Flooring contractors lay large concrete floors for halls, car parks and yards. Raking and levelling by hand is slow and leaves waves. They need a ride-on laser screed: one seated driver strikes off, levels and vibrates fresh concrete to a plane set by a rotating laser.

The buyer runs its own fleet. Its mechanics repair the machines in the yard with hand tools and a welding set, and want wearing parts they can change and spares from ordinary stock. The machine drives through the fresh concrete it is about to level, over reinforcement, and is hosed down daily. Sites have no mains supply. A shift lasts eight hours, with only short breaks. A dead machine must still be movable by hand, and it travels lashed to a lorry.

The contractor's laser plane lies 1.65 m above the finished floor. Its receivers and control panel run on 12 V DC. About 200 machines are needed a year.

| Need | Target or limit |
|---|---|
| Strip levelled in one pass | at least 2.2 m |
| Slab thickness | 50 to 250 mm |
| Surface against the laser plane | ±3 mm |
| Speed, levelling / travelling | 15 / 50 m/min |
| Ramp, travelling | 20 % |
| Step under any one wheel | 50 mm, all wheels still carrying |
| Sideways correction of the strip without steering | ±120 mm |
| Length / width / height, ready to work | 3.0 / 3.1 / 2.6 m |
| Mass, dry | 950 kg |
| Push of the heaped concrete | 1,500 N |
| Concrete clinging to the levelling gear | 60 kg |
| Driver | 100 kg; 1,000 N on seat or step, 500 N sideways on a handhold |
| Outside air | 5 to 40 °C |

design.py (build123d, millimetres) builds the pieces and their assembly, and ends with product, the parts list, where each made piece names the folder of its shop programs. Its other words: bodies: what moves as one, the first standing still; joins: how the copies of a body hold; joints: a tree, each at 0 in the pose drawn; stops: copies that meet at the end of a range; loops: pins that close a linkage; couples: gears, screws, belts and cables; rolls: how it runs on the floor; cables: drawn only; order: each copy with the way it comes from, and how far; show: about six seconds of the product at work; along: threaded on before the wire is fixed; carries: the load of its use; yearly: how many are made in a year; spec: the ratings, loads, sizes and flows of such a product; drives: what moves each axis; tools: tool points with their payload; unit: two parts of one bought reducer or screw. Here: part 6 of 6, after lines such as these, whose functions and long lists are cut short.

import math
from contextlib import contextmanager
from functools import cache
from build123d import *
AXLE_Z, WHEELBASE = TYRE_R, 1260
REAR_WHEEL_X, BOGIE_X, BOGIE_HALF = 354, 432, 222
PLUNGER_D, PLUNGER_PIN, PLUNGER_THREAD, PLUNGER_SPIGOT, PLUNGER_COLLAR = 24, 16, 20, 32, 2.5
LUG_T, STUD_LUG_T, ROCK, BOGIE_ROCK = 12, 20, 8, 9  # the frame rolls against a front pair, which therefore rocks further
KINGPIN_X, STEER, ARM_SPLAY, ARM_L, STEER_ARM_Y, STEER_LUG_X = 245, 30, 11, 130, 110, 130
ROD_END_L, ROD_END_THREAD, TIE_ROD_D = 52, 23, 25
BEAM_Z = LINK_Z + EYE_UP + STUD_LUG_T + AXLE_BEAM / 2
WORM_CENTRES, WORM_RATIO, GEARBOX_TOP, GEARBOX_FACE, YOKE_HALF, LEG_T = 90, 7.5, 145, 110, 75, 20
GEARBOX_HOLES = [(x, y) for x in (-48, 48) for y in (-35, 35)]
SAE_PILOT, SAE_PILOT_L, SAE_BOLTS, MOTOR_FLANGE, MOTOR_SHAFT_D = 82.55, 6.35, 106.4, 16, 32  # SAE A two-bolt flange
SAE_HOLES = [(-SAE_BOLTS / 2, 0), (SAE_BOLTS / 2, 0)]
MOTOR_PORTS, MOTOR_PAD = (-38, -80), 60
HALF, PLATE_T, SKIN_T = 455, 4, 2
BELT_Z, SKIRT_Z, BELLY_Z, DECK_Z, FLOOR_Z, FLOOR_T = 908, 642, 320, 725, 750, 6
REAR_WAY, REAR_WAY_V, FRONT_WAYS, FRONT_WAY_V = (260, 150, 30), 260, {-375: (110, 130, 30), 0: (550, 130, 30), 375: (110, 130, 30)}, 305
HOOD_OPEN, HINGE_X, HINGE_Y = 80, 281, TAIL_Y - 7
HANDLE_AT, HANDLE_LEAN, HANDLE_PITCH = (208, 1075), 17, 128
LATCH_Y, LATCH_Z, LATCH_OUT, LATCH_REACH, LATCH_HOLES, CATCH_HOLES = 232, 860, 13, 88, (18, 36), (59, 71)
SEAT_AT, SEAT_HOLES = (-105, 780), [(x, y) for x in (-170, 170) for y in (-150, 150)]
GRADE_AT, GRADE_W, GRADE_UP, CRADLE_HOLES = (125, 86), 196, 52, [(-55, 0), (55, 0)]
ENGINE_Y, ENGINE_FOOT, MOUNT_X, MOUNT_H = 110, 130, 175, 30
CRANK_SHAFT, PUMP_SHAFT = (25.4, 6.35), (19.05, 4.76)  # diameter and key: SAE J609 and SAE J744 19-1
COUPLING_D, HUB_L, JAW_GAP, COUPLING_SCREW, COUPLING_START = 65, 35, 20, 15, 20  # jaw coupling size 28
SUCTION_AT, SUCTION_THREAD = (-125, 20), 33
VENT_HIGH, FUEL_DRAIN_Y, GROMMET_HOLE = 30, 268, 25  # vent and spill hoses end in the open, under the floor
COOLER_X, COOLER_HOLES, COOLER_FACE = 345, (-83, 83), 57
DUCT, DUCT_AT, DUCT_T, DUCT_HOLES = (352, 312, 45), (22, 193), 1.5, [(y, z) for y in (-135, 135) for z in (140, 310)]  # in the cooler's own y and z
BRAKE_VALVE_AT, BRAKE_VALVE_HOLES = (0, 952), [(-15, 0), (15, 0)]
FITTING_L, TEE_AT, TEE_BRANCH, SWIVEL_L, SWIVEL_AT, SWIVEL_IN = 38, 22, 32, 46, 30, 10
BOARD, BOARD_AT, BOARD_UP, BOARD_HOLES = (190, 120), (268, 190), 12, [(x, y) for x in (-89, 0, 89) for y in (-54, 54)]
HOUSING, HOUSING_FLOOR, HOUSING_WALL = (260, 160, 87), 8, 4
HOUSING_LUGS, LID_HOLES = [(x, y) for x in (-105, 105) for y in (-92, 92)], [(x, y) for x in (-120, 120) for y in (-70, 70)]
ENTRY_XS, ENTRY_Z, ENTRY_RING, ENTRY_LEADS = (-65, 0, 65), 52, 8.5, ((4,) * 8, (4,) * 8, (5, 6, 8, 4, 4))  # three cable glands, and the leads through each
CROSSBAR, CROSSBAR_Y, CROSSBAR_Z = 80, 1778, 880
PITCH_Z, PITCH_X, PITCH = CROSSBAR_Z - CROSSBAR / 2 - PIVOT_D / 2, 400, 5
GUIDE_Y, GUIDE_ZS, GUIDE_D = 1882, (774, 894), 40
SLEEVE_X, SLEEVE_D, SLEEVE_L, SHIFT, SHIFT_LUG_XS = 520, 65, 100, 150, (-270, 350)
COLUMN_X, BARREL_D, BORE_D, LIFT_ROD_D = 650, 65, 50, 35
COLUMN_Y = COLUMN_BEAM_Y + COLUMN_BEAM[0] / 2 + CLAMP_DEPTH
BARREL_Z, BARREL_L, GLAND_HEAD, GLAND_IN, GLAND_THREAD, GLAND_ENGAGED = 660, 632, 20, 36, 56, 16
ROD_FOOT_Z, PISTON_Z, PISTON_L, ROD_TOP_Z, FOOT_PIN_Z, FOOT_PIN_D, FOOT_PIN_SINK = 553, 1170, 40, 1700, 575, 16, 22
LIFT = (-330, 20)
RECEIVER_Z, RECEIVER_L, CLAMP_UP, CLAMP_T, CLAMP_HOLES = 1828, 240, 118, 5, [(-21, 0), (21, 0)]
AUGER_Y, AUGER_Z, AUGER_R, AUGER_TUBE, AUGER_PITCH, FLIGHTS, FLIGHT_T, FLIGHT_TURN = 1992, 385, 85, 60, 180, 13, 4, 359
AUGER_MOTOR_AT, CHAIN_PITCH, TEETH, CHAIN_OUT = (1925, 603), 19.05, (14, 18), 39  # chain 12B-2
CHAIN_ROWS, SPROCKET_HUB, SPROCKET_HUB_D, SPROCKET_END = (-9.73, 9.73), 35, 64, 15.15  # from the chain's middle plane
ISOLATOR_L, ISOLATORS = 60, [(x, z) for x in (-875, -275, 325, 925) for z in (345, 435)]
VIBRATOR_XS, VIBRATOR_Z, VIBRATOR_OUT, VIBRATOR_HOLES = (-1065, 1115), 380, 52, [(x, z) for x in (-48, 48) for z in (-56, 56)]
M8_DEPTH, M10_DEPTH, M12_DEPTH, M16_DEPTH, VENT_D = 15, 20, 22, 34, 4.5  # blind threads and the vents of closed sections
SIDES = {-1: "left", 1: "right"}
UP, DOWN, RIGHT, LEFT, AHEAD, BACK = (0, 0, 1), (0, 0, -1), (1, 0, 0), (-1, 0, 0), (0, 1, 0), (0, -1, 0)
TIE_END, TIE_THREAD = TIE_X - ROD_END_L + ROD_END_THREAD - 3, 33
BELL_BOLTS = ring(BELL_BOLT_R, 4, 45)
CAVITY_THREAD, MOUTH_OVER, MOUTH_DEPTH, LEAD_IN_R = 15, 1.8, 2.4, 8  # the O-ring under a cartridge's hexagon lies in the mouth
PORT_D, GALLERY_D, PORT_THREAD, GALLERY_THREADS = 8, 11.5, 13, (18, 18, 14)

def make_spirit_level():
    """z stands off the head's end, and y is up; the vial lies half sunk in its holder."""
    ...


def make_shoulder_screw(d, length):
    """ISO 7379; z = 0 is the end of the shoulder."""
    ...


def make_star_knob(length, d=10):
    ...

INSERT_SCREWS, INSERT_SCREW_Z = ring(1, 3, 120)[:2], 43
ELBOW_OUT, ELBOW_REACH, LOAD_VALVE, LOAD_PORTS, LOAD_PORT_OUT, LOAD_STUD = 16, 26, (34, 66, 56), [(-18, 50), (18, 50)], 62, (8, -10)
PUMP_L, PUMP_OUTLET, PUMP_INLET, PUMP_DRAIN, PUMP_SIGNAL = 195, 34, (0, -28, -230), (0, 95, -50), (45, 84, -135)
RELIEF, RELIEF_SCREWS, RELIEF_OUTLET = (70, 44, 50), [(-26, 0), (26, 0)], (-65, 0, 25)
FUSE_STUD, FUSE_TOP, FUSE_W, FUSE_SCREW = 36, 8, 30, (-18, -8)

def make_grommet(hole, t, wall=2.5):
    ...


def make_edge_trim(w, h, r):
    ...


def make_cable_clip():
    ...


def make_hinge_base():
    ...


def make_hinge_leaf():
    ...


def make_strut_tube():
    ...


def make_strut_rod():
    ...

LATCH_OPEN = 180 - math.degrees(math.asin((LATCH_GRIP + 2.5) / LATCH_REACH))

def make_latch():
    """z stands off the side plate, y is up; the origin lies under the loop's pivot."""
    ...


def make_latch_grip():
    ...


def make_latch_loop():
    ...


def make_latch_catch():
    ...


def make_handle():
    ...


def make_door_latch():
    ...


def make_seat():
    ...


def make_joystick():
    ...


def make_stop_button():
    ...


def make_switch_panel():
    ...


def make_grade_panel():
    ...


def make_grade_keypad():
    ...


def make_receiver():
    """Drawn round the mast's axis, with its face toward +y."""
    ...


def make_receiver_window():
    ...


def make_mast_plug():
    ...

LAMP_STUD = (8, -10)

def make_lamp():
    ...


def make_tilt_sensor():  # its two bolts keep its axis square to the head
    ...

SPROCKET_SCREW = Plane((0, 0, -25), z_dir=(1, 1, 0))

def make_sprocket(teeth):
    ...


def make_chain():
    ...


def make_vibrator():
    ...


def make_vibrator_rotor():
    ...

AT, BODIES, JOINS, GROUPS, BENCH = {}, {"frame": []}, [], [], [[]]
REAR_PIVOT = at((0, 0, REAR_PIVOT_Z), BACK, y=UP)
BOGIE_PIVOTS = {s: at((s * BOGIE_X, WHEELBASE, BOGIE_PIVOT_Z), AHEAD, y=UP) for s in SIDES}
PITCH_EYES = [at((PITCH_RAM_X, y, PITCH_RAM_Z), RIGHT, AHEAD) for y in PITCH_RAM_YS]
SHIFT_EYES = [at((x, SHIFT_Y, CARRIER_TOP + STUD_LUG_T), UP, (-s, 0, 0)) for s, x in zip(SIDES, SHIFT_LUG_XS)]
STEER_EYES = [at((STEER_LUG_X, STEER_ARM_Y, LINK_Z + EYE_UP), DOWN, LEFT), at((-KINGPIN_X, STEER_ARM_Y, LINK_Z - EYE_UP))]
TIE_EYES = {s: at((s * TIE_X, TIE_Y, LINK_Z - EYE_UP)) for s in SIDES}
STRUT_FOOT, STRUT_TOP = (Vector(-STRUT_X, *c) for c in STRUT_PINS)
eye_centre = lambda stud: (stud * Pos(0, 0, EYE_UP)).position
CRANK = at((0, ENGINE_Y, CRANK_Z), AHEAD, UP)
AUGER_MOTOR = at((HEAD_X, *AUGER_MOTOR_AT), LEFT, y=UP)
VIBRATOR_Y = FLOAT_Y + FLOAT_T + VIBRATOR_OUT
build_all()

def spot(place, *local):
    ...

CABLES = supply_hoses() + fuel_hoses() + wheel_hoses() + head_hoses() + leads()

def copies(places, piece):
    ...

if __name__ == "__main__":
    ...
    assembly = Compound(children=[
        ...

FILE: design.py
        *copies(AT["Edge trim 110 x 130"], make_edge_trim(*FRONT_WAYS[375])),  # Edge trim 110 x 130
        *copies(AT["Edge trim 550 x 130"], make_edge_trim(*FRONT_WAYS[0])),  # Edge trim 550 x 130
        *copies(AT["Desk grommet"], make_grommet(25, 5)),  # Desk grommet
        *copies(AT["Cable clip"], make_cable_clip()),  # Cable clip
        *copies(AT["Grommet"], make_grommet(GROMMET_HOLE, FLOOR_T, 8)),  # Grommet
        *copies(AT["Seat grommet"], make_grommet(GROMMET_HOLE, 3, 8)),  # Seat grommet
        *copies(AT["Strut tube"], make_strut_tube()),  # Strut tube
        *copies(AT["Strut rod"], make_strut_rod()),  # Strut rod
        *copies(AT["Shoulder screw"], make_shoulder_screw(10, 11)),  # Shoulder screw
        *copies(AT["Hinge base"], make_hinge_base()),  # Hinge base
        *copies(AT["Hinge leaf"], make_hinge_leaf()),  # Hinge leaf
        *copies(AT["Latch"], make_latch()),  # Latch
        *copies(AT["Latch grip"], make_latch_grip()),  # Latch grip
        *copies(AT["Latch loop"], make_latch_loop()),  # Latch loop
        *copies(AT["Latch catch"], make_latch_catch()),  # Latch catch
        *copies(AT["Handle"], make_handle()),  # Handle
        *copies(AT["Door latch"], make_door_latch()),  # Door latch
        *copies(AT["Seat"], make_seat()),  # Seat
        *copies(AT["Joystick"], make_joystick()),  # Joystick
        *copies(AT["Stop button"], make_stop_button()),  # Stop button
        *copies(AT["Switch panel"], make_switch_panel()),  # Switch panel
        *copies(AT["Grade panel"], make_grade_panel()),  # Grade panel
        *copies(AT["Grade keypad"], make_grade_keypad()),  # Grade keypad
        *copies(AT["Cradle knob"], make_star_knob(16)),  # Cradle knob
        *copies(AT["Mast knob"], make_star_knob(25)),  # Mast knob
        *copies(AT["Receiver"], make_receiver()),  # Receiver
        *copies(AT["Receiver window"], make_receiver_window()),  # Receiver window
        *copies(AT["Mast plug"], make_mast_plug()),  # Mast plug
        *copies(AT["Work lamp"], make_lamp()),  # Work lamp
        *copies(AT["Tilt sensor"], make_tilt_sensor()),  # Tilt sensor
        *copies(AT["Spirit level"], make_spirit_level()),  # Spirit level
        *copies(AT["Motor sprocket"], make_sprocket(TEETH[0])),  # Motor sprocket
        *copies(AT["Auger sprocket"], make_sprocket(TEETH[1])),  # Auger sprocket
        *copies(AT["Chain"], make_chain()),  # Chain
        *copies(AT["Vibrator"], make_vibrator()),  # Vibrator
        *copies(AT["Vibrator rotor"], make_vibrator_rotor()),  # Vibrator rotor
    ])

# ---------------------------------------------------------------- the product
S235, S355, DC01, C45, ALUMINIUM = "mild steel S235", "structural steel S355", "steel DC01", "steel C45", "aluminium 6061-T6"
DARK, WHITE, BLACK, BLUE, AUGER, ZINC = "#3b3d42 paint", "#f1f2f4 paint", "#2b2c2f paint", "#1c64ad paint", "#57524d paint", "zinc steel"
ENGINE = "air-cooled V-twin petrol engine 688 cm3, 16.5 kW at 3600 rpm, with starter, 12 V 50 A flywheel alternator and regulator, fuel filter and guarded silencer"
PUMP_NAME = "load-sensing piston pump 14 cm3, margin 2 MPa, cut-off 14 MPa, SAE A flange, rear ports"
VALVE = "pressure-compensated 5/3 proportional solenoid cartridge valve with load-sensing port, M22 x 1.5, 12 V 1.4 A"
LARGE_MOTOR, MIDDLE_MOTOR, SMALL_MOTOR = (f"orbital hydraulic motor {size} cm3, {torque} N m" for size, torque in ((315, 550), (100, 190), (50, 95)))
GEARBOX = "worm gearbox size 90, ratio 7.5, hollow output 40, SAE A input, spring brake 150 N m released by oil from 1.5 MPa"
FLANGE_BEARING = "flange bearing UCFL208 with set screws"
STEERING_RAM, PITCH_RAM, SHIFT_RAM = (f"hydraulic cylinder 40 / 20 x {stroke}, double-acting, spherical eyes{more}" for stroke, more in ((120, ""), (40, ", with counterbalance valves 17.5 MPa"), (310, "")))
GRADE, RECEIVER = "laser grade control panel 12 V, two channels", "360 degree laser receiver 12 V"
GAS_SPRING = "self-locking gas spring 8 / 19, stroke 200, 300 N"
VIBRATOR = "vibrator motor 12 V 80 W, 3000 rpm, 1000 N"


def made(material, finish, *names, **more):
    return {name: {"folder": name.lower().replace(" ", "_"), "material": material, "finish": finish, **more} for name in names}


def bought(name, finish, grams, threads=None, **more):
    return {"bought": name, "finish": finish, "grams": grams, **({"threads": threads} if threads else {}), **more}


def male(d, pitch, z0, z1):
    return {"male": True, "d": d, "pitch": pitch, "from": (0, 0, z0), "to": (0, 0, z1)}


def female(d, pitch, mouth, end):
    return {"male": False, "d": d, "pitch": pitch, "from": mouth, "to": end}


def joint(name, kind, parent, child, point, axis, limits=None, **more):
    return {"name": name, "type": kind, "on": parent, "moves": child, "at": tuple(point), "axis": axis, **({"range": limits} if limits else {}), **more}


def drive(name, fixed, moving, rated, peak, speed, **more):
    return {"joint": name, "by": [fixed, moving], "rated": rated, "peak": peak, "speed": speed, **more}


def both(items):
    """The items that a function gives for the left (s = -1, copy 1) and the right side (s = 1, copy 2)."""
    return [item for k, (s, name) in enumerate(SIDES.items(), 1) for item in items(s, name, k)]


MOTOR_THREADS = [female(18, 1.5, (0, MOTOR_PAD, z), (0, MOTOR_PAD - PORT_THREAD, z)) for z in MOTOR_PORTS]
SPROCKET_THREADS = [female(8, 1.25, *(tuple(SPROCKET_SCREW.offset(d / 2).origin) for d in (SPROCKET_HUB_D, MOTOR_SHAFT_D)))]
WHEEL_SPEED = 156  # degrees a second: 55 m/min

product = {
    "name": "Six-wheel ride-on laser concrete screed",
    "yearly": 200,
    "pieces": {
        **made(S235, DARK, "Side plate left", "Side plate right", "Tail plate", "Floor", "Belly", "Deck", "Kick plate", "Bearer", "Deck rail", "Nose tube", "Nose cap",
               "Cover post", "Cover tab", "Lashing loop", "Side loop", "Lashing plate", "Step lug", "Step arm", "Step tread", "Hatch frame", "Hatch pan", "Service door", "Band", "Grab rail",
               "Grab foot", "Grab pad", "Joystick pad", "Console plate", "Stalk", "Stalk foot", "Cradle", "Axle beam", "Axle pad", "Yoke top", "Yoke leg",
               "Oil tank shell", "Oil tank lid", "Oil tank foot", "Fuel tank shell", "Fuel tank lid", "Fuel tank foot", "Tank boss", "Suction boss", "Filler pipe", "Tank ring",
               "Tank cover", "Filter pad", "Shield pad", "Battery frame", "Battery bar", "Crossbar",
               "Column beam", "Column beam cap", "Crush tube", "Strut pad", "Mast", "Mast brace", "Case cover", "Case rear wall", "Case front wall", "Foot plate", "Bearing hanger"),
        **made(S235, DARK, "Filler neck", threads=[male(56, 2, 21, 35)]),
        **made(S355, DARK, "Axle hanger", "Bogie hanger", "Bogie cheek", "Pitch hanger", "Pitch post", "Pivot boss", "Kingpin boss", "Eye stud", "Steering lug", "Steering arm", "Kingpin", "Knuckle", "Crossbar flange",
               "End plate", "Pitch lever", "Shift lug", "Sleeve cheek", "Slide sleeve", "Column clamp", "Rod support", "Port boss", "Foot lug", "Slotted lug", "Mast arm"),
        **made(S355, DARK, "Barrel", threads=[female(GLAND_THREAD, 2, (0, 0, 0), (0, 0, GLAND_ENGAGED)), female(GLAND_THREAD, 2, (0, 0, BARREL_L), (0, 0, BARREL_L - GLAND_ENGAGED))]),
        **made(S355, AUGER, "Auger tube", "Auger flight", "Drive stub", "Idle stub"),
        **made(S355, BLACK, "Wheel disc", "Hub plate", "Hub boss", "Plunger boss"),
        **made(S235, BLACK, "Wheel rim", "Rim bead"),
        **made(C45, BLACK, "Drive flange", "End cap"),
        **made(DC01, WHITE, "Hood top", "Hood tail", "Hood side left", "Hood side right", "Hood corner", "Grille", "Box side left", "Box side right", "Box top", "Armrest", "Plinth",
               "Console top", "Console pan"),
        **made(S355, WHITE, "Head beam", "Head end", "Case plate", "Jack plate"),
        **made("rubber NBR", "black rubber", "Case gasket", "Tank gasket"),
        **made(S235, "steel", "Lower stop tube", "Upper stop tube", "Bearing spacer"),
        **made("galvanised steel DX51D", ZINC, "Heat shield", "Cooler duct"),
        **made(S235, ZINC, "Pin keeper", "Clamp bar"),
        **made(C45, ZINC, "Case post"),
        **made(C45, ZINC, "Tie rod", threads=[male(16, 1.5, s * TIE_END, s * (TIE_END - TIE_THREAD)) for s in SIDES]),
        **made(C45, "blackened steel", "Front shaft", "Stub axle"),
        **made(C45, "steel", "Pivot pin"),
        **made("hardened shaft steel", "chrome", "Guide rod", "Lower rod", "Upper rod"),
        **made("ductile iron", DARK, "Gland", threads=[male(GLAND_THREAD, 2, -4.15, -GLAND_ENGAGED)]),
        **made("ductile iron", "cast iron", "Piston"),
        **made("phosphor bronze", "bronze", "Pivot bush", "Kingpin bush"),
        **made("acetal (POM)", "black plastic", "Slide bush"),
        **made(ALUMINIUM, "aluminium", "Bell housing", "Manifold"),
        **made("aluminium 5052-H32", "aluminium", "Tread plate"),
        **made("aluminium 6063-T6", "aluminium", "Vibrating beam"),
        **made("wear steel 450 HB", WHITE, "Plough"),
        **made("FR4", "green plastic", "Driver board"),
        "Wheel bolt": {"bought": "ISO4017 M10x30"},
        "Wheel nut": {"bought": "ISO7040 M10"},
        "Cap screw": {"bought": "ISO10642 M12x30"},
        "Keeper bolt": {"bought": "ISO4017 M8x20"},
        "Eye bolt": {"bought": "ISO4017 M8x16"},
        "Foot bolt": {"bought": "ISO4017 M8x16"},
        "Tank bolt": {"bought": "ISO4017 M8x16"},
        "Vibrator bolt": {"bought": "ISO4017 M8x35"},
        "Motor screw": {"bought": "ISO4762 M12x35"},
        "Auger motor screw": {"bought": "ISO4762 M12x40"},
        "Pump screw": {"bought": "ISO4762 M10x30"},
        "Relief screw": {"bought": "ISO4762 M8x65"},
        "Clamp screw": {"bought": "ISO4762 M5x70"},
        "Arm screw": {"bought": "ISO4762 M10x35"},
        "Jack screw": {"bought": "ISO4762 M12x70", "finish": "blackened steel"},
        "Bearing bolt": {"bought": "ISO4017 M14x30"},
        "Auger bearing bolt": {"bought": "ISO4017 M14x45"},
        "End plate bolt": {"bought": "ISO4017 M12x25"},
        "Hanger bolt": {"bought": "ISO4017 M10x40"},
        "Flange bolt": {"bought": "ISO4017 M10x30"},
        "Gearbox bolt": {"bought": "ISO4017 M10x25"},
        "Head bolt": {"bought": "ISO4017 M10x25"},
        "Plough bolt": {"bought": "ISO4017 M10x25"},
        "Step bolt": {"bought": "ISO4017 M10x20"},
        "Column bolt": {"bought": "ISO4017 M10x160"},
        "Guide bolt": {"bought": "ISO4017 M16x40"},
        "Guide washer": {"bought": "ISO7089 M16"},
        "Pin washer": {"bought": "ISO7089 M12"},
        "Grab screw": {"bought": "ISO7380 M8x20"},
        "Shield screw": {"bought": "ISO7380 M8x10"},
        "Post bolt": {"bought": "ISO4017 M6x20"},
        "Sensor bolt": {"bought": "ISO4017 M6x16"},
        "Hatch bolt": {"bought": "ISO4017 M6x12"},
        "Panel screw": {"bought": "ISO7380 M6x12"},
        "Cover screw": {"bought": "ISO7380 M5x8"},
        "Leaf screw": {"bought": "ISO7380 M5x12"},
        "Small screw": {"bought": "ISO7380 M4x8"},
        "Clinch nut": {"bought": "CLINCH M5"},
        "Set screw": {"bought": "ISO4026 M8x10"},
        "Insert screw": {"bought": "ISO4026 M8x8"},
        "Battery rod": {"bought": "ROD M6x240"},
        "Piston stud": {"bought": "ROD M16x100"},
        "Foot pin": bought("shoulder screw ISO 7379 16 x 60, M12", "blackened steel", 140, [male(12, 1.75, 0, -18)]),
        "Weld nut M5": bought("weld nut DIN 929 M5, unplated", "steel", 2, [female(5, 0.8, (0, 0, -0.8), (0, 0, 4))]),
        "Weld nut M6": bought("weld nut DIN 929 M6, unplated", "steel", 3, [female(6, 1, (0, 0, -0.8), (0, 0, 5))]),
        "Weld nut M8": bought("weld nut DIN 929 M8, unplated", "steel", 6, [female(8, 1.25, (0, 0, -0.8), (0, 0, 6.5))]),
        "Round nut": bought("round weld nut M8, 14 x 12, unplated", "steel", 10, [female(8, 1.25, (0, 0, 12), (0, 0, 0))]),
        "Circlip": bought("snap ring SB 48 x 1.5, without lugs", "blackened steel", 4),
        "Bearing circlip": bought("circlip DIN 472 80 x 2.5", "blackened steel", 22),
        "Lock nut M14": {"bought": "ISO7040 M14"},
        "Lock nut M12": {"bought": "ISO7040 M12"},
        "Lock nut M10": {"bought": "ISO7040 M10"},
        "Lock nut M8": {"bought": "ISO7040 M8"},
        "Battery nut": {"bought": "ISO7040 M6"},
        "Sensor nut": {"bought": "ISO7040 M6"},
        "Lamp nut": {"bought": "ISO4035 M8"},
        "Jack nut": {"bought": "ISO4035 M12"},
        "Valve nut": {"bought": "ISO4035 M12x1.5"},
        "Rod end nut": {"bought": "ISO4035 M16x1.5"},
        "Coupling nut": {"bought": "ISO4035 M16x1.5"},
        "Stop button nut": bought("ring nut M22 x 1.5", "black plastic", 4, [female(22, 1.5, (0, 0, 0), (0, 0, 6))]),
        "Eye washer": bought("large washer DIN 9021 M8", ZINC, 6),
        "Wheel key": bought("parallel key DIN 6885 A 10 x 8 x 45", "steel", 27),
        "Sprocket key": bought("parallel key DIN 6885 A 10 x 8 x 36", "steel", 21),
        "Worm wheel key": bought("parallel key DIN 6885 A 12 x 8 x 80", "steel", 58),
        "Piston seal": bought("double-acting piston seal 50 x 39 x 4.2, polyurethane, 25 MPa", "black rubber", 4, material="TPU"),

        "Rod seal": bought("U-cup rod seal 35 x 43 x 5.7, polyurethane, 25 MPa", "black rubber", 3, material="TPU"),
        "Wiper": bought("rod wiper 35 x 43 x 4 / 7, polyurethane", "black rubber", 3, material="TPU"),
        "Hub seal": bought("shaft seal DIN 3760 AS 50 x 72 x 8", "black rubber", 28, material="rubber NBR"),
        "Gland seal": {"bought": "ORING 44.5x3", "material": "rubber NBR"},
        "Rod band": bought("guide band 35 x 38 x 9.7, bronze-filled PTFE", "#6b5a45 plastic", 5, material="PTFE", flexible=True),
        "Piston band": bought("guide band 47 x 50 x 9.7, bronze-filled PTFE", "#6b5a45 plastic", 7, material="PTFE", flexible=True),
        "Stud seal": {"bought": "ORING 17x3", "material": "rubber NBR"},
        "Grease nipple": bought("grease nipple DIN 71412 A M6", ZINC, 3, [male(6, 1, 0, -5)]),
        "Tyre": bought("solid knobbly tyre 680 x 80 for a 544 rim", "black rubber", 9500, material="rubber NR"),
        "Drive plunger": bought("cam-action indexing plunger M24 x 2, hardened pin 16", ZINC, 280, [male(PLUNGER_D, 2, 0, -PLUNGER_THREAD)]),
        "Bearing inner ring": bought("ball bearing 6010-2RS", "steel", 100),
        "Bearing outer ring": bought("ball bearing 6010-2RS", "steel", 160),
        "Flange bearing": bought(FLANGE_BEARING, DARK, 1000),
        "Bearing insert": bought(FLANGE_BEARING, "steel", 640, [female(8, 1.25, (26.5 * x, 26.5 * y, INSERT_SCREW_Z), (20 * x, 20 * y, INSERT_SCREW_Z)) for x, y in INSERT_SCREWS]),
        "Rear motor": bought(LARGE_MOTOR, BLUE, 8200, MOTOR_THREADS),
        "Rear motor shaft": bought(LARGE_MOTOR, "steel", 1100),
        "Front motor": bought(SMALL_MOTOR, BLUE, 5600, MOTOR_THREADS),
        "Front motor shaft": bought(SMALL_MOTOR, "steel", 1100),
        "Auger motor": bought(MIDDLE_MOTOR, BLUE, 6200, MOTOR_THREADS),
        "Auger motor shaft": bought(MIDDLE_MOTOR, "steel", 1100),
        "Gearbox": bought(GEARBOX, BLUE, 9500, [*[female(10, 1.5, (*c, GEARBOX_TOP), (*c, GEARBOX_TOP - 20)) for c in GEARBOX_HOLES], *[female(12, 1.75, (x, -GEARBOX_FACE, WORM_CENTRES), (x, M12_DEPTH - GEARBOX_FACE, WORM_CENTRES)) for x, _ in SAE_HOLES]]),
        "Worm": bought(GEARBOX, "steel", 1500),
        "Worm wheel": bought(GEARBOX, "bronze", 4000),
        "Rod end": bought("rod end ISO 6982 with spherical bearing, eye 20, M16 x 1.5", ZINC, 280, [female(16, 1.5, (-ROD_END_L, 0, 0), (ROD_END_THREAD - ROD_END_L, 0, 0))]),
        "Steering cylinder": bought(STEERING_RAM, DARK, 2300),
        "Steering rod": bought(STEERING_RAM, "chrome", 900),
        "Pitch cylinder": bought(PITCH_RAM, DARK, 1900),
        "Pitch rod": bought(PITCH_RAM, "chrome", 550),
        "Shift cylinder": bought(SHIFT_RAM, DARK, 3200),
        "Shift rod": bought(SHIFT_RAM, "chrome", 1250),
        **{name: bought(f"{VALVE}, {rating}", "black plastic", 700, [male(22, 1.5, 0, 1 - CAVITY_THREAD)]) for name, rating in (
            ("Cartridge valve", "25 L/min, closed centre"), ("Ram valve", "5 L/min, closed centre"), ("Lift valve", "4 L/min, A and B to tank at centre"), ("Pitch valve", "1 L/min, A and B to tank at centre"))},
        "Shock valve": bought("two-way cross-port relief cartridge M20 x 1.5, 15 MPa, 30 L/min", ZINC, 130, [male(20, 1.5, 0, 1 - CAVITY_THREAD)]),
        "Cavity plug": bought("cavity plug M20 x 1.5, both ports blocked", ZINC, 90, [male(20, 1.5, 0, 1 - CAVITY_THREAD)]),
        "Brake valve": bought("3/2 solenoid valve in its body, 12 V 1.4 A, outlets to tank when off", "aluminium", 900, [female(8, 1.25, (*c, 0), (*c, M8_DEPTH)) for c in BRAKE_VALVE_HOLES]),
        "Hose fitting": bought("straight hose fitting M14 x 1.5", ZINC, 55, [male(14, 1.5, 0, -11)]),
        "Tee adapter": bought("straight adapter M14 x 1.5 to M16 x 1.5", ZINC, 55, [male(14, 1.5, 0, -11), male(16, 1.5, FITTING_L, FITTING_L - SWIVEL_IN - 2)]),
        "Large fitting": bought("straight hose fitting M18 x 1.5", ZINC, 90, [male(18, 1.5, 0, -11)]),
        "Tee": bought("swivel-nut run tee M16 x 1.5", ZINC, 95, [female(16, 1.5, (0, 0, 0), (0, 0, SWIVEL_IN))]),
        "Large tee": bought("adjustable run tee M18 x 1.5", ZINC, 150, [male(18, 1.5, 0, -11)]),
        "Gallery plug": bought("screw plug DIN 910 M18 x 1.5", ZINC, 45, [male(18, 1.5, 0, -11)]),
        "Signal plug": bought("screw plug DIN 910 M14 x 1.5", ZINC, 25, [male(14, 1.5, 0, -11)]),
        "Deck coupling": bought("bulkhead quick coupling M16 x 1.5", "chrome", 260, [male(16, 1.5, 0, -28)]),
        "Port elbow": bought("adjustable elbow fitting M12 x 1.5 for 8 mm pipe", ZINC, 60, [male(12, 1.5, 0, -10)]),
        "Load valve": bought("double counterbalance valve 17.5 MPa, pilot ratio 4.5, with mounting stud M12 x 1.5", ZINC, 650, [male(12, 1.5, *LOAD_STUD)]),
        "Engine": bought(ENGINE, "aluminium", 36900, [female(10, 1.5, (x, 0, z), (x, -24, z)) for x, z in BELL_BOLTS]),
        "Engine cowl": bought(ENGINE, "#b5261c plastic", 6000),
        "Air cleaner": bought(ENGINE, "black plastic", 1800),
        "Silencer": bought(ENGINE, "blackened steel", 3500),
        "Crankshaft": bought(ENGINE, "steel", 2100),
        "Pump": bought(PUMP_NAME, "cast iron", 9500, [female(8, 1.25, (x, PUMP_OUTLET, -PUMP_L), (x, PUMP_OUTLET, M10_DEPTH - PUMP_L)) for x, _ in RELIEF_SCREWS]),
        "Pump shaft": bought(PUMP_NAME, "steel", 1200),
        "Pump coupling": bought("steel hub of a jaw coupling size 28, bore 25.4 with keyway", "blackened steel", 850, [female(8, 1.25, *[(0, -d / 2, COUPLING_SCREW) for d in (COUPLING_D, CRANK_SHAFT[0])])]),
        "Pump hub": bought("steel hub of a jaw coupling size 28, bore 19.05 with keyway", "blackened steel", 910, [female(8, 1.25, *[(0, -d / 2, COUPLING_SCREW) for d in (COUPLING_D, PUMP_SHAFT[0])])]),
        "Coupling spider": bought("spider for a jaw coupling size 28, 92 Shore A, 95 N m", "#e8862c plastic", 20, material="TPU"),
        "Relief valve": bought("flange-on pressure relief valve 16 MPa, 60 L/min", ZINC, 1150, [female(18, 1.5, (0, 0, RELIEF[2]), (0, 0, RELIEF[2] - PORT_THREAD))]),
        "Engine mount": bought("rubber bobbin 50 x 30 with two studs M8", "black rubber", 150, [male(8, 1.25, 0, -12), male(8, 1.25, MOUNT_H, MOUNT_H + 23)]),
        "Isolator": bought("rubber bobbin 50 x 60 with two studs M10", "black rubber", 230, [male(10, 1.5, 0, -20), male(10, 1.5, ISOLATOR_L, ISOLATOR_L + 23)]),
        "Oil cooler": bought("air oil cooler 5.6 kW at 40 K with guarded fan 12 V 80 W", "aluminium", 6500, [female(6, 1, (COOLER_FACE, *c), (COOLER_FACE - 14, *c)) for c in DUCT_HOLES]),
        "Return filter": bought("spin-on return filter 60 L/min, 10 um, with bypass", DARK, 1300),
        "Suction pipe": bought("suction pipe with screen, M33 x 2", ZINC, 480, [male(SUCTION_THREAD, 2, 0, -18)]),
        "Dip pipe": bought("dip pipe M22 x 1.5", ZINC, 250, [male(22, 1.5, 0, -18)]),
        "Breather": bought("filler breather cap with dipstick M56 x 2", "black plastic", 80, [female(56, 2, (0, 0, -13), (0, 0, 0))]),
        "Drain plug": bought("magnetic drain plug with sealing ring M22 x 1.5", ZINC, 70, [male(22, 1.5, 0, -14)]),
        "Sight glass": bought("oil sight glass with sealing ring M22 x 1.5", "aluminium", 20, [male(22, 1.5, 0, -10)]),
        "Vent valve": bought("roll-over vent valve for fuel tanks M22 x 1.5, with hose barb", "aluminium", 35, [male(22, 1.5, 0, -14)]),
        "Spill tray": bought("spill tray with drain for a 58 filler neck", "black rubber", 55, material="rubber NBR"),
        "Fuel cap": bought("sealed fuel cap M56 x 2", "black plastic", 60, [female(56, 2, (0, 0, -13), (0, 0, 0))]),
        "Battery": bought("lead-acid starter battery 12 V 36 Ah", "black plastic", 10000),
        "Main fuse": bought("covered battery terminal with fuse 60 A", "#d2301e plastic", 160, [female(6, 1, (1, *FUSE_SCREW), (FUSE_W / 2, *FUSE_SCREW))]),
        "Terminal screw": {"bought": "ISO4017 M6x25"},
        "Board spacer": bought("hexagon spacer M4 x 12, male and female", "brass", 4, [male(4, 0.7, 0, -6), female(4, 0.7, (0, 0, BOARD_UP), (0, 0, BOARD_UP - 9))]),
        "Board box": bought("die-cast box IP67 260 x 160 x 91 with lugs, tapped for three glands", "aluminium", 1700, [
            *[female(32, 1.5, (x, HOUSING[1] / 2, ENTRY_Z), (x, HOUSING[1] / 2 - HOUSING_WALL, ENTRY_Z)) for x in ENTRY_XS],
            *[female(5, 0.8, (*c, HOUSING[2]), (*c, HOUSING[2] - 14)) for c in LID_HOLES], *[female(4, 0.7, (*c, HOUSING_FLOOR), (*c, HOUSING_FLOOR - 7)) for c in BOARD_HOLES]]),
        "Board cover": bought("lid with gasket for a die-cast box IP67 260 x 160", "aluminium", 450),
        "Coil gland": bought("cable gland IP68 M32 x 1.5, insert for eight leads", "black plastic", 35, [male(32, 1.5, 0, -8)]),
        "Supply gland": bought("cable gland IP68 M32 x 1.5, insert for five leads", "black plastic", 35, [male(32, 1.5, 0, -8)]),
        "Console grommet": bought("grommet for a 40 hole", "black rubber", 5, material="rubber EPDM"),
        "Stalk plug": bought("ribbed plug for round tube 35", "black plastic", 8, material="LDPE"),
        "Dust cap": bought("dust cap for a quick coupling", "#d2301e plastic", 8, material="LDPE"),
        "Chock": bought("rubber wheel chock 230 x 90 x 100, with a fixing hole in its heel", "black rubber", 1050, material="rubber NR"),
        "Chock knob": bought("star knob 46, M8 x 25", "black plastic", 40, [male(8, 1.25, 0, -25)]),
        "Pin plate": bought("self-adhesive aluminium plate 120 x 60: chock both front pairs before drawing a pin; push on level ground only; on a ramp, winch first", "#f2c40f paint", 19, material="aluminium 5052-H32"),
        "Edge trim 110 x 50": bought("edge trim for 4 mm plate, cut to length", "black rubber", 7, material="rubber EPDM"),
        "Edge trim 260 x 150": bought("edge trim for 4 mm plate, cut to length", "black rubber", 18, material="rubber EPDM"),
        "Edge trim 110 x 130": bought("edge trim for 4 mm plate, cut to length", "black rubber", 10, material="rubber EPDM"),
        "Edge trim 550 x 130": bought("edge trim for 4 mm plate, cut to length", "black rubber", 30, material="rubber EPDM"),
        "Desk grommet": bought("grommet for a 25 hole", "black rubber", 3, material="rubber EPDM"),
        "Cable clip": bought("rubber-lined cable clip 7, M10", ZINC, 12),
        "Grommet": bought("grommet for a 25 hole in 6 mm plate", "black rubber", 2, material="rubber NBR"),
        "Seat grommet": bought("grommet for a 25 hole in 3 mm sheet", "black rubber", 1, material="rubber EPDM"),
        "Strut tube": bought(GAS_SPRING, "black plastic", 330),
        "Strut rod": bought(GAS_SPRING, "chrome", 200),
        "Shoulder screw": bought("shoulder screw 10 x 11, M8", "blackened steel", 20, [male(8, 1.25, 0, -9)]),
        "Hinge base": bought("butt hinge 80 x 66 with stop", DARK, 90),
        "Hinge leaf": bought("butt hinge 80 x 66 with stop", WHITE, 80),
        "Latch": bought("toggle latch 3 kN", ZINC, 120),
        "Latch grip": bought("toggle latch 3 kN", "#d2301e plastic", 25),
        "Latch loop": bought("toggle latch 3 kN", ZINC, 35),
        "Latch catch": bought("catch plate for a toggle latch", ZINC, 25),
        "Handle": bought("bow handle, 128 centres, M6", "black plastic", 60, [female(6, 1, (s * HANDLE_PITCH / 2, 0, 0), (s * HANDLE_PITCH / 2, 0, 14)) for s in SIDES]),
        "Door latch": bought("flush panel latch 24 x 72", ZINC, 70, [female(4, 0.7, (0, s * 26, 0), (0, s * 26, 7.5)) for s in SIDES]),
        "Seat": bought("vinyl pan seat for industrial machines, with presence switch 12 V 2 A", "#55575c plastic", 7000, [female(8, 1.25, (*c, 0), (*c, 20)) for c in SEAT_HOLES]),
        "Joystick": bought("two-axis Hall joystick 5 V, two channels an axis, with enabling trigger in its grip", "black plastic", 600),
        "Stop button": bought("emergency stop button 22 mm, two break contacts, 12 V 10 A", "#d2301e plastic", 70, [male(22, 1.5, 0, -14)]),
        "Switch panel": bought("switch panel 12 V with key switch, fuses, relay 40 A and hour meter", "#23293a plastic", 700),
        "Grade panel": bought(GRADE, "#f2c40f plastic", 1500, [female(10, 1.5, (s * GRADE_W / 2, 0, 0), (s * (GRADE_W / 2 - 18), 0, 0)) for s in SIDES]),
        "Grade keypad": bought(GRADE, "black plastic", 150),
        "Cradle knob": bought("star knob 46, M10 x 16", "black plastic", 40, [male(10, 1.5, 0, -16)]),
        "Mast knob": bought("star knob 46, M10 x 25", "black plastic", 45, [male(10, 1.5, 0, -25)]),
        "Receiver": bought(RECEIVER, "#3a3c40 plastic", 1500, [female(5, 0.8, (x, 35, CLAMP_UP), (x, 50, CLAMP_UP)) for x, _ in CLAMP_HOLES]),
        "Receiver window": bought(RECEIVER, "#b04a52 plastic", 300),
        "Mast plug": bought("ribbed plug for square tube 35", "black plastic", 10, material="LDPE"),
        "Work lamp": bought("LED work lamp 12 V 27 W", "#e8eaee plastic", 550, [male(8, 1.25, *LAMP_STUD)]),
        "Tilt sensor": bought("single-axis tilt sensor 5 V, IP67, with a two-bolt foot", "black plastic", 120),
        "Spirit level": bought("self-adhesive spirit level 52 x 16", "#c9b81e plastic", 8, material="acrylic"),
        "Motor sprocket": bought("sprocket 12B-2, 14 teeth, bore 32 with keyway", "steel", 1150, SPROCKET_THREADS),
        "Auger sprocket": bought("sprocket 12B-2, 18 teeth, bore 32 with keyway", "steel", 1750, SPROCKET_THREADS),
        "Chain": bought("roller chain 12B-2, 40 links, packed in grease", "blackened steel", 1750),
        "Vibrator": bought(VIBRATOR, "#e8622c paint", 3600),
        "Vibrator rotor": bought(VIBRATOR, "steel", 1100),
    },
    "bodies": BODIES,  # each wheel is one body with its shaft, as when its drive pin is in; with the pin drawn it runs free
    "joins": JOINS,  # screws in tapped holes, set screws, glands and piston studs are also set in threadlocker, which has no join here
    "joints": [
        joint("engine", "hinge", "frame", "crank", CRANK.position, AHEAD),
        joint("rear rock", "hinge", "frame", "rear axle", REAR_PIVOT.position, AHEAD, [-ROCK, ROCK], holds_by="load"),
        joint("steer", "hinge", "rear axle", "left knuckle", (-KINGPIN_X, 0, BEAM_Z), UP, [-STEER, STEER]),
        joint("right kingpin", "hinge", "rear axle", "right knuckle", (KINGPIN_X, 0, BEAM_Z), UP),
        joint("tie rod end", "hinge", "left knuckle", "tie rod", eye_centre(TIE_EYES[-1]), UP),
        joint("steering eye", "hinge", "rear axle", "steering barrel", eye_centre(STEER_EYES[0]), UP),
        joint("steering stroke", "slide", "steering barrel", "steering rod", eye_centre(STEER_EYES[1]), LEFT, [-58, 58]),
        *both(lambda s, n, k: [
            joint(f"{n} rear wheel", "hinge", f"{n} knuckle", f"{n} rear wheel", (s * REAR_WHEEL_X, 0, AXLE_Z), RIGHT),
            joint(f"{n} bogie rock", "hinge", "frame", f"{n} bogie", BOGIE_PIVOTS[s].position, AHEAD, [-BOGIE_ROCK, BOGIE_ROCK], holds_by="load"),
            joint(f"{n} front wheels", "hinge", f"{n} bogie", f"{n} front wheels", (s * BOGIE_X, WHEELBASE, AXLE_Z), RIGHT),
            joint(f"{n} worm", "hinge", f"{n} bogie", f"{n} worm", (s * BOGIE_X, WHEELBASE, AXLE_Z + WORM_CENTRES), AHEAD)]),
        joint("pitch", "hinge", "frame", "carrier", (0, CROSSBAR_Y, PITCH_Z), RIGHT, [-PITCH, PITCH]),
        joint("pitch eye", "hinge", "frame", "pitch barrel", eye_centre(PITCH_EYES[0]), RIGHT),
        joint("pitch stroke", "slide", "pitch barrel", "pitch rod", eye_centre(PITCH_EYES[1]), AHEAD, [-20, 20]),
        joint("shift", "slide", "carrier", "carriage", (0, GUIDE_Y, GUIDE_ZS[1]), RIGHT, [-SHIFT, SHIFT]),
        joint("shift eye", "hinge", "carrier", "shift barrel", eye_centre(SHIFT_EYES[0]), UP),
        joint("shift stroke", "slide", "shift barrel", "shift rod", eye_centre(SHIFT_EYES[1]), RIGHT, [-SHIFT - 2, SHIFT + 2]),
        *both(lambda s, n, k: [joint(f"{n} lift", "slide", "carriage", f"{n} lift rod", (s * COLUMN_X, COLUMN_Y, PISTON_Z), UP, list(LIFT))]),
        joint("head roll", "hinge", "left lift rod", "head", (-COLUMN_X, COLUMN_Y, FOOT_PIN_Z), AHEAD),
        joint("auger", "hinge", "head", "auger", (0, AUGER_Y, AUGER_Z), RIGHT),
        joint("auger motor", "hinge", "head", "auger motor", AUGER_MOTOR.position, RIGHT),
        *both(lambda s, n, k: [
            joint(f"{n} vibrator", "hinge", "head", f"{n} vibrator", (VIBRATOR_XS[k - 1], VIBRATOR_Y, VIBRATOR_Z), RIGHT),
            joint(f"{n} latch", "hinge", "frame", f"{n} latch loop", (s * (HALF + LATCH_OUT), LATCH_Y, LATCH_Z), (0, s, 0), [0, LATCH_OPEN], holds_by=[f"Latch-{k}", f"Latch loop-{k}"])]),
        joint("hood", "hinge", "frame", "hood", (0, HINGE_Y, BELT_Z), RIGHT, [0, HOOD_OPEN], holds_by=["Strut tube-1", "Strut rod-1"], after={"left latch": 90, "right latch": 90}),
        joint("strut eye", "hinge", "hood", "strut tube", STRUT_TOP, RIGHT),
        joint("strut stroke", "slide", "strut tube", "strut rod", STRUT_FOOT, tuple((STRUT_FOOT - STRUT_TOP).normalized()), [-14, 186]),  # it is at full length when the hood is open
    ],
    "stops": [
        *[{"joint": "rear rock", "at": s * ROCK, "between": ["Axle pad-1", "Axle hanger-1"]} for s in SIDES],
        *both(lambda s, n, k: [{"joint": f"{n} bogie rock", "at": e * BOGIE_ROCK, "between": [f"Yoke top-{k}", f"Bogie hanger-{2 * k}"]} for e in SIDES]),
        *both(lambda s, n, k: [{"joint": f"{n} latch", "at": LATCH_OPEN, "between": [f"Latch loop-{k}", f"Latch grip-{k}"]}]),
        *both(lambda s, n, k: [{"joint": f"{n} lift", "at": LIFT[0], "between": [f"Piston-{k}", f"Lower stop tube-{k}"]},
                               {"joint": f"{n} lift", "at": LIFT[1], "between": [f"Upper stop tube-{k}", f"Gland-{2 * k}"]}]),
        {"joint": "hood", "at": 0, "between": ["Hood side left-1", "Side plate left-1"]},
        {"joint": "hood", "at": HOOD_OPEN, "between": ["Hinge leaf-1", "Hinge base-1"]},
    ],
    "loops": [
        {"between": ["tie rod", "right knuckle"], "at": tuple(eye_centre(TIE_EYES[1])), "axis": UP},
        {"between": ["steering rod", "left knuckle"], "at": tuple(eye_centre(STEER_EYES[1])), "axis": UP},
        {"between": ["pitch rod", "carrier"], "at": tuple(eye_centre(PITCH_EYES[1])), "axis": RIGHT},
        {"between": ["shift rod", "carriage"], "at": tuple(eye_centre(SHIFT_EYES[1])), "axis": UP},
        {"between": ["strut rod", "frame"], "at": tuple(STRUT_FOOT), "axis": RIGHT},
        {"between": ["head", "right lift rod"], "type": "slot", "along": RIGHT, "at": (COLUMN_X, COLUMN_Y, FOOT_PIN_Z), "axis": AHEAD},
    ],
    "couples": [
        *both(lambda s, n, k: [{"follows": f"{n} worm", "drive": f"{n} front wheels", "ratio": WORM_RATIO, "between": [f"Worm-{k}", f"Worm wheel-{k}"], "unit": True}]),
        {"follows": "auger motor", "drive": "auger", "between": ["Motor sprocket-1", "Auger sprocket-1"], "belt": "Chain-1"},
    ],
    "drives": [  # the motors' peaks are at 13 MPa, with 85% for a motor and 85% for a worm
        *both(lambda s, n, k: [
            drive(f"{n} rear wheel", f"Rear motor-{k}", f"Rear motor shaft-{k}", 360, 550, WHEEL_SPEED),
            drive(f"{n} front wheels", f"Front motor-{k}", f"Front motor shaft-{k}", 450, 560, WHEEL_SPEED, brake=True),
            drive(f"{n} lift", f"Barrel-{k}", f"Piston-{k}", 7000, 14000, 60, brake=True),  # 1,000 mm2 at 7 and 14 MPa; the load valve holds it
            drive(f"{n} vibrator", f"Vibrator-{k}", f"Vibrator rotor-{k}", 0.25, 0.7, 18000)]),
        drive("steer", "Steering cylinder-1", "Steering rod-1", 900, 1250, 20),
        drive("pitch", "Pitch cylinder-1", "Pitch rod-1", 1500, 2300, 3, brake=True),
        drive("shift", "Shift cylinder-1", "Shift rod-1", 6000, 13000, 60),
        drive("auger", "Auger motor-1", "Auger motor shaft-1", 180, 220, 900),
    ],
    "tools": [{"on": "Head beam-1", "at": (0, AUGER_Y, AUGER_Z - AUGER_R), "payload_kg": 60}],
    "rolls": {"along": AHEAD, "wheels": [["left rear wheel", "Tyre-1"], ["right rear wheel", "Tyre-2"], ["left front wheels", "Tyre-3", "Tyre-4"], ["right front wheels", "Tyre-5", "Tyre-6"]]},
    "carries": [{"on": ["Seat-1"], "newtons": 1000}, {"on": ["Step tread-1"], "newtons": 1000}],
    # Oil: the pump gives what is asked, up to 45 L/min, at 2 MPa over the highest load that the signal galleries report (14 MPa at most), to the pressure galleries of both manifolds.
    #   Their tank galleries return through cooler and filter, the pump's case drains to the tank, and the relief valve on its outlet opens to the tank at 16 MPa.
    #   Left manifold: front motors in parallel (21 L/min at 55 m/min), auger motor (21 L/min at 150 rpm), left lift (4 L/min), rear motors in parallel (18 L/min). Right manifold: pitch (1 L/min), shift, right lift, steering (5 L/min).
    #   Screeding at 15 m/min, with the auger and both lifts, takes 40 L/min at most and leaves 4.7 kW in the oil, which the ducted cooler holds 34 K over the outside air; travel at full speed takes 39 L/min and leaves 2.9 kW.
    #   Motors, shift and steering have closed centres and shock valves of 15 MPa. Lifts and pitch hang on counterbalance valves, whose lines their valves vent at centre.
    #   The brake valve opens the two gearbox brakes only while travel is commanded; they set with the stick at rest, the seat empty, a stop button pressed or the engine off.
    # 12 V, from the 36 Ah battery and the engine's 50 A alternator, against 36 A of loads: starter (120 A, 25 mm2); all else through the 60 A main fuse on the plus post and the switch panel's key and fuses (10 mm2).
    #   Each load's lead has its own return core; the engine, the switch panel (10 mm2) and the driver board each have an earth lead to the minus post.
    #   Cooler fan (6.7 A) and lamp (2.3 A), each by a switch of the panel; ignition by the engine lead; grade panel (1 A), which feeds and reads both receivers; the driver board's logic (0.1 A, J4).
    # 12 V drive rail, behind the panel's relay: two vibrators (6.7 A each), and driver board J1 (12.6 A at most, 2.5 mm2); 17 MOSFETs, each with a lead to its coil (1.4 A: the brake's, and one of each valve's two), with a shunt for each valve.
    #   The relay's coil runs through both stop buttons, the seat switch and the board, which lets it drop if a coil is on unasked or the joystick's channels differ: the vibrators stop, every valve shuts and the brakes set.
    #   The stop buttons' second contacts cut the ignition.
    # 5 V, 0.1 A, from the board's regulator: its processor, tilt sensor and joystick (two channels an axis and a trigger, all pulled down, so that a broken core reads as a fault); the data line brings switches and grade commands.
    "cables": CABLES,
    "order": GROUPS + BENCH[0],
    "show": [
        {"move": {"steer": 20, "engine": 720}, "seconds": 0.7},
        {"move": {"steer": 0, "shift": 100, "pitch": 2, "engine": 1440}, "seconds": 0.8},
        {"move": {"left lift": -200, "right lift": -200, "pitch": 0, "auger": 360, "engine": 2160}, "seconds": 1.2},
        {"move": {"roll": -900, "auger": 2160, "left lift": -190, "right lift": -205, "left vibrator": 3600, "right vibrator": 3600, "engine": 5040}, "seconds": 2.6, "steady": True},
        {"move": {"left lift": 0, "right lift": 0, "shift": 0, "engine": 5760}, "seconds": 1.2},
    ],
    "spec": {
        "grams": 950000,
        "volts": 12,
        "loads": [{"on": "Plough-1", "newtons": 1500, "way": AHEAD}, {"on": "Grab rail-1", "newtons": 500, "way": RIGHT}, {"in": "Barrel-1", "bar": 140}],  # a full windrow, a driver climbing on, the pump's pressure
        "flows": [{"of": "oil", "bar": 140, "bore": 5, "in": tuple(spot(AT["Port elbow"][0], 0, ELBOW_REACH - 3, ELBOW_OUT)), "out": (-COLUMN_X, COLUMN_Y + (BORE_D + LIFT_ROD_D) / 4, PISTON_Z - 20)}],
    },
}
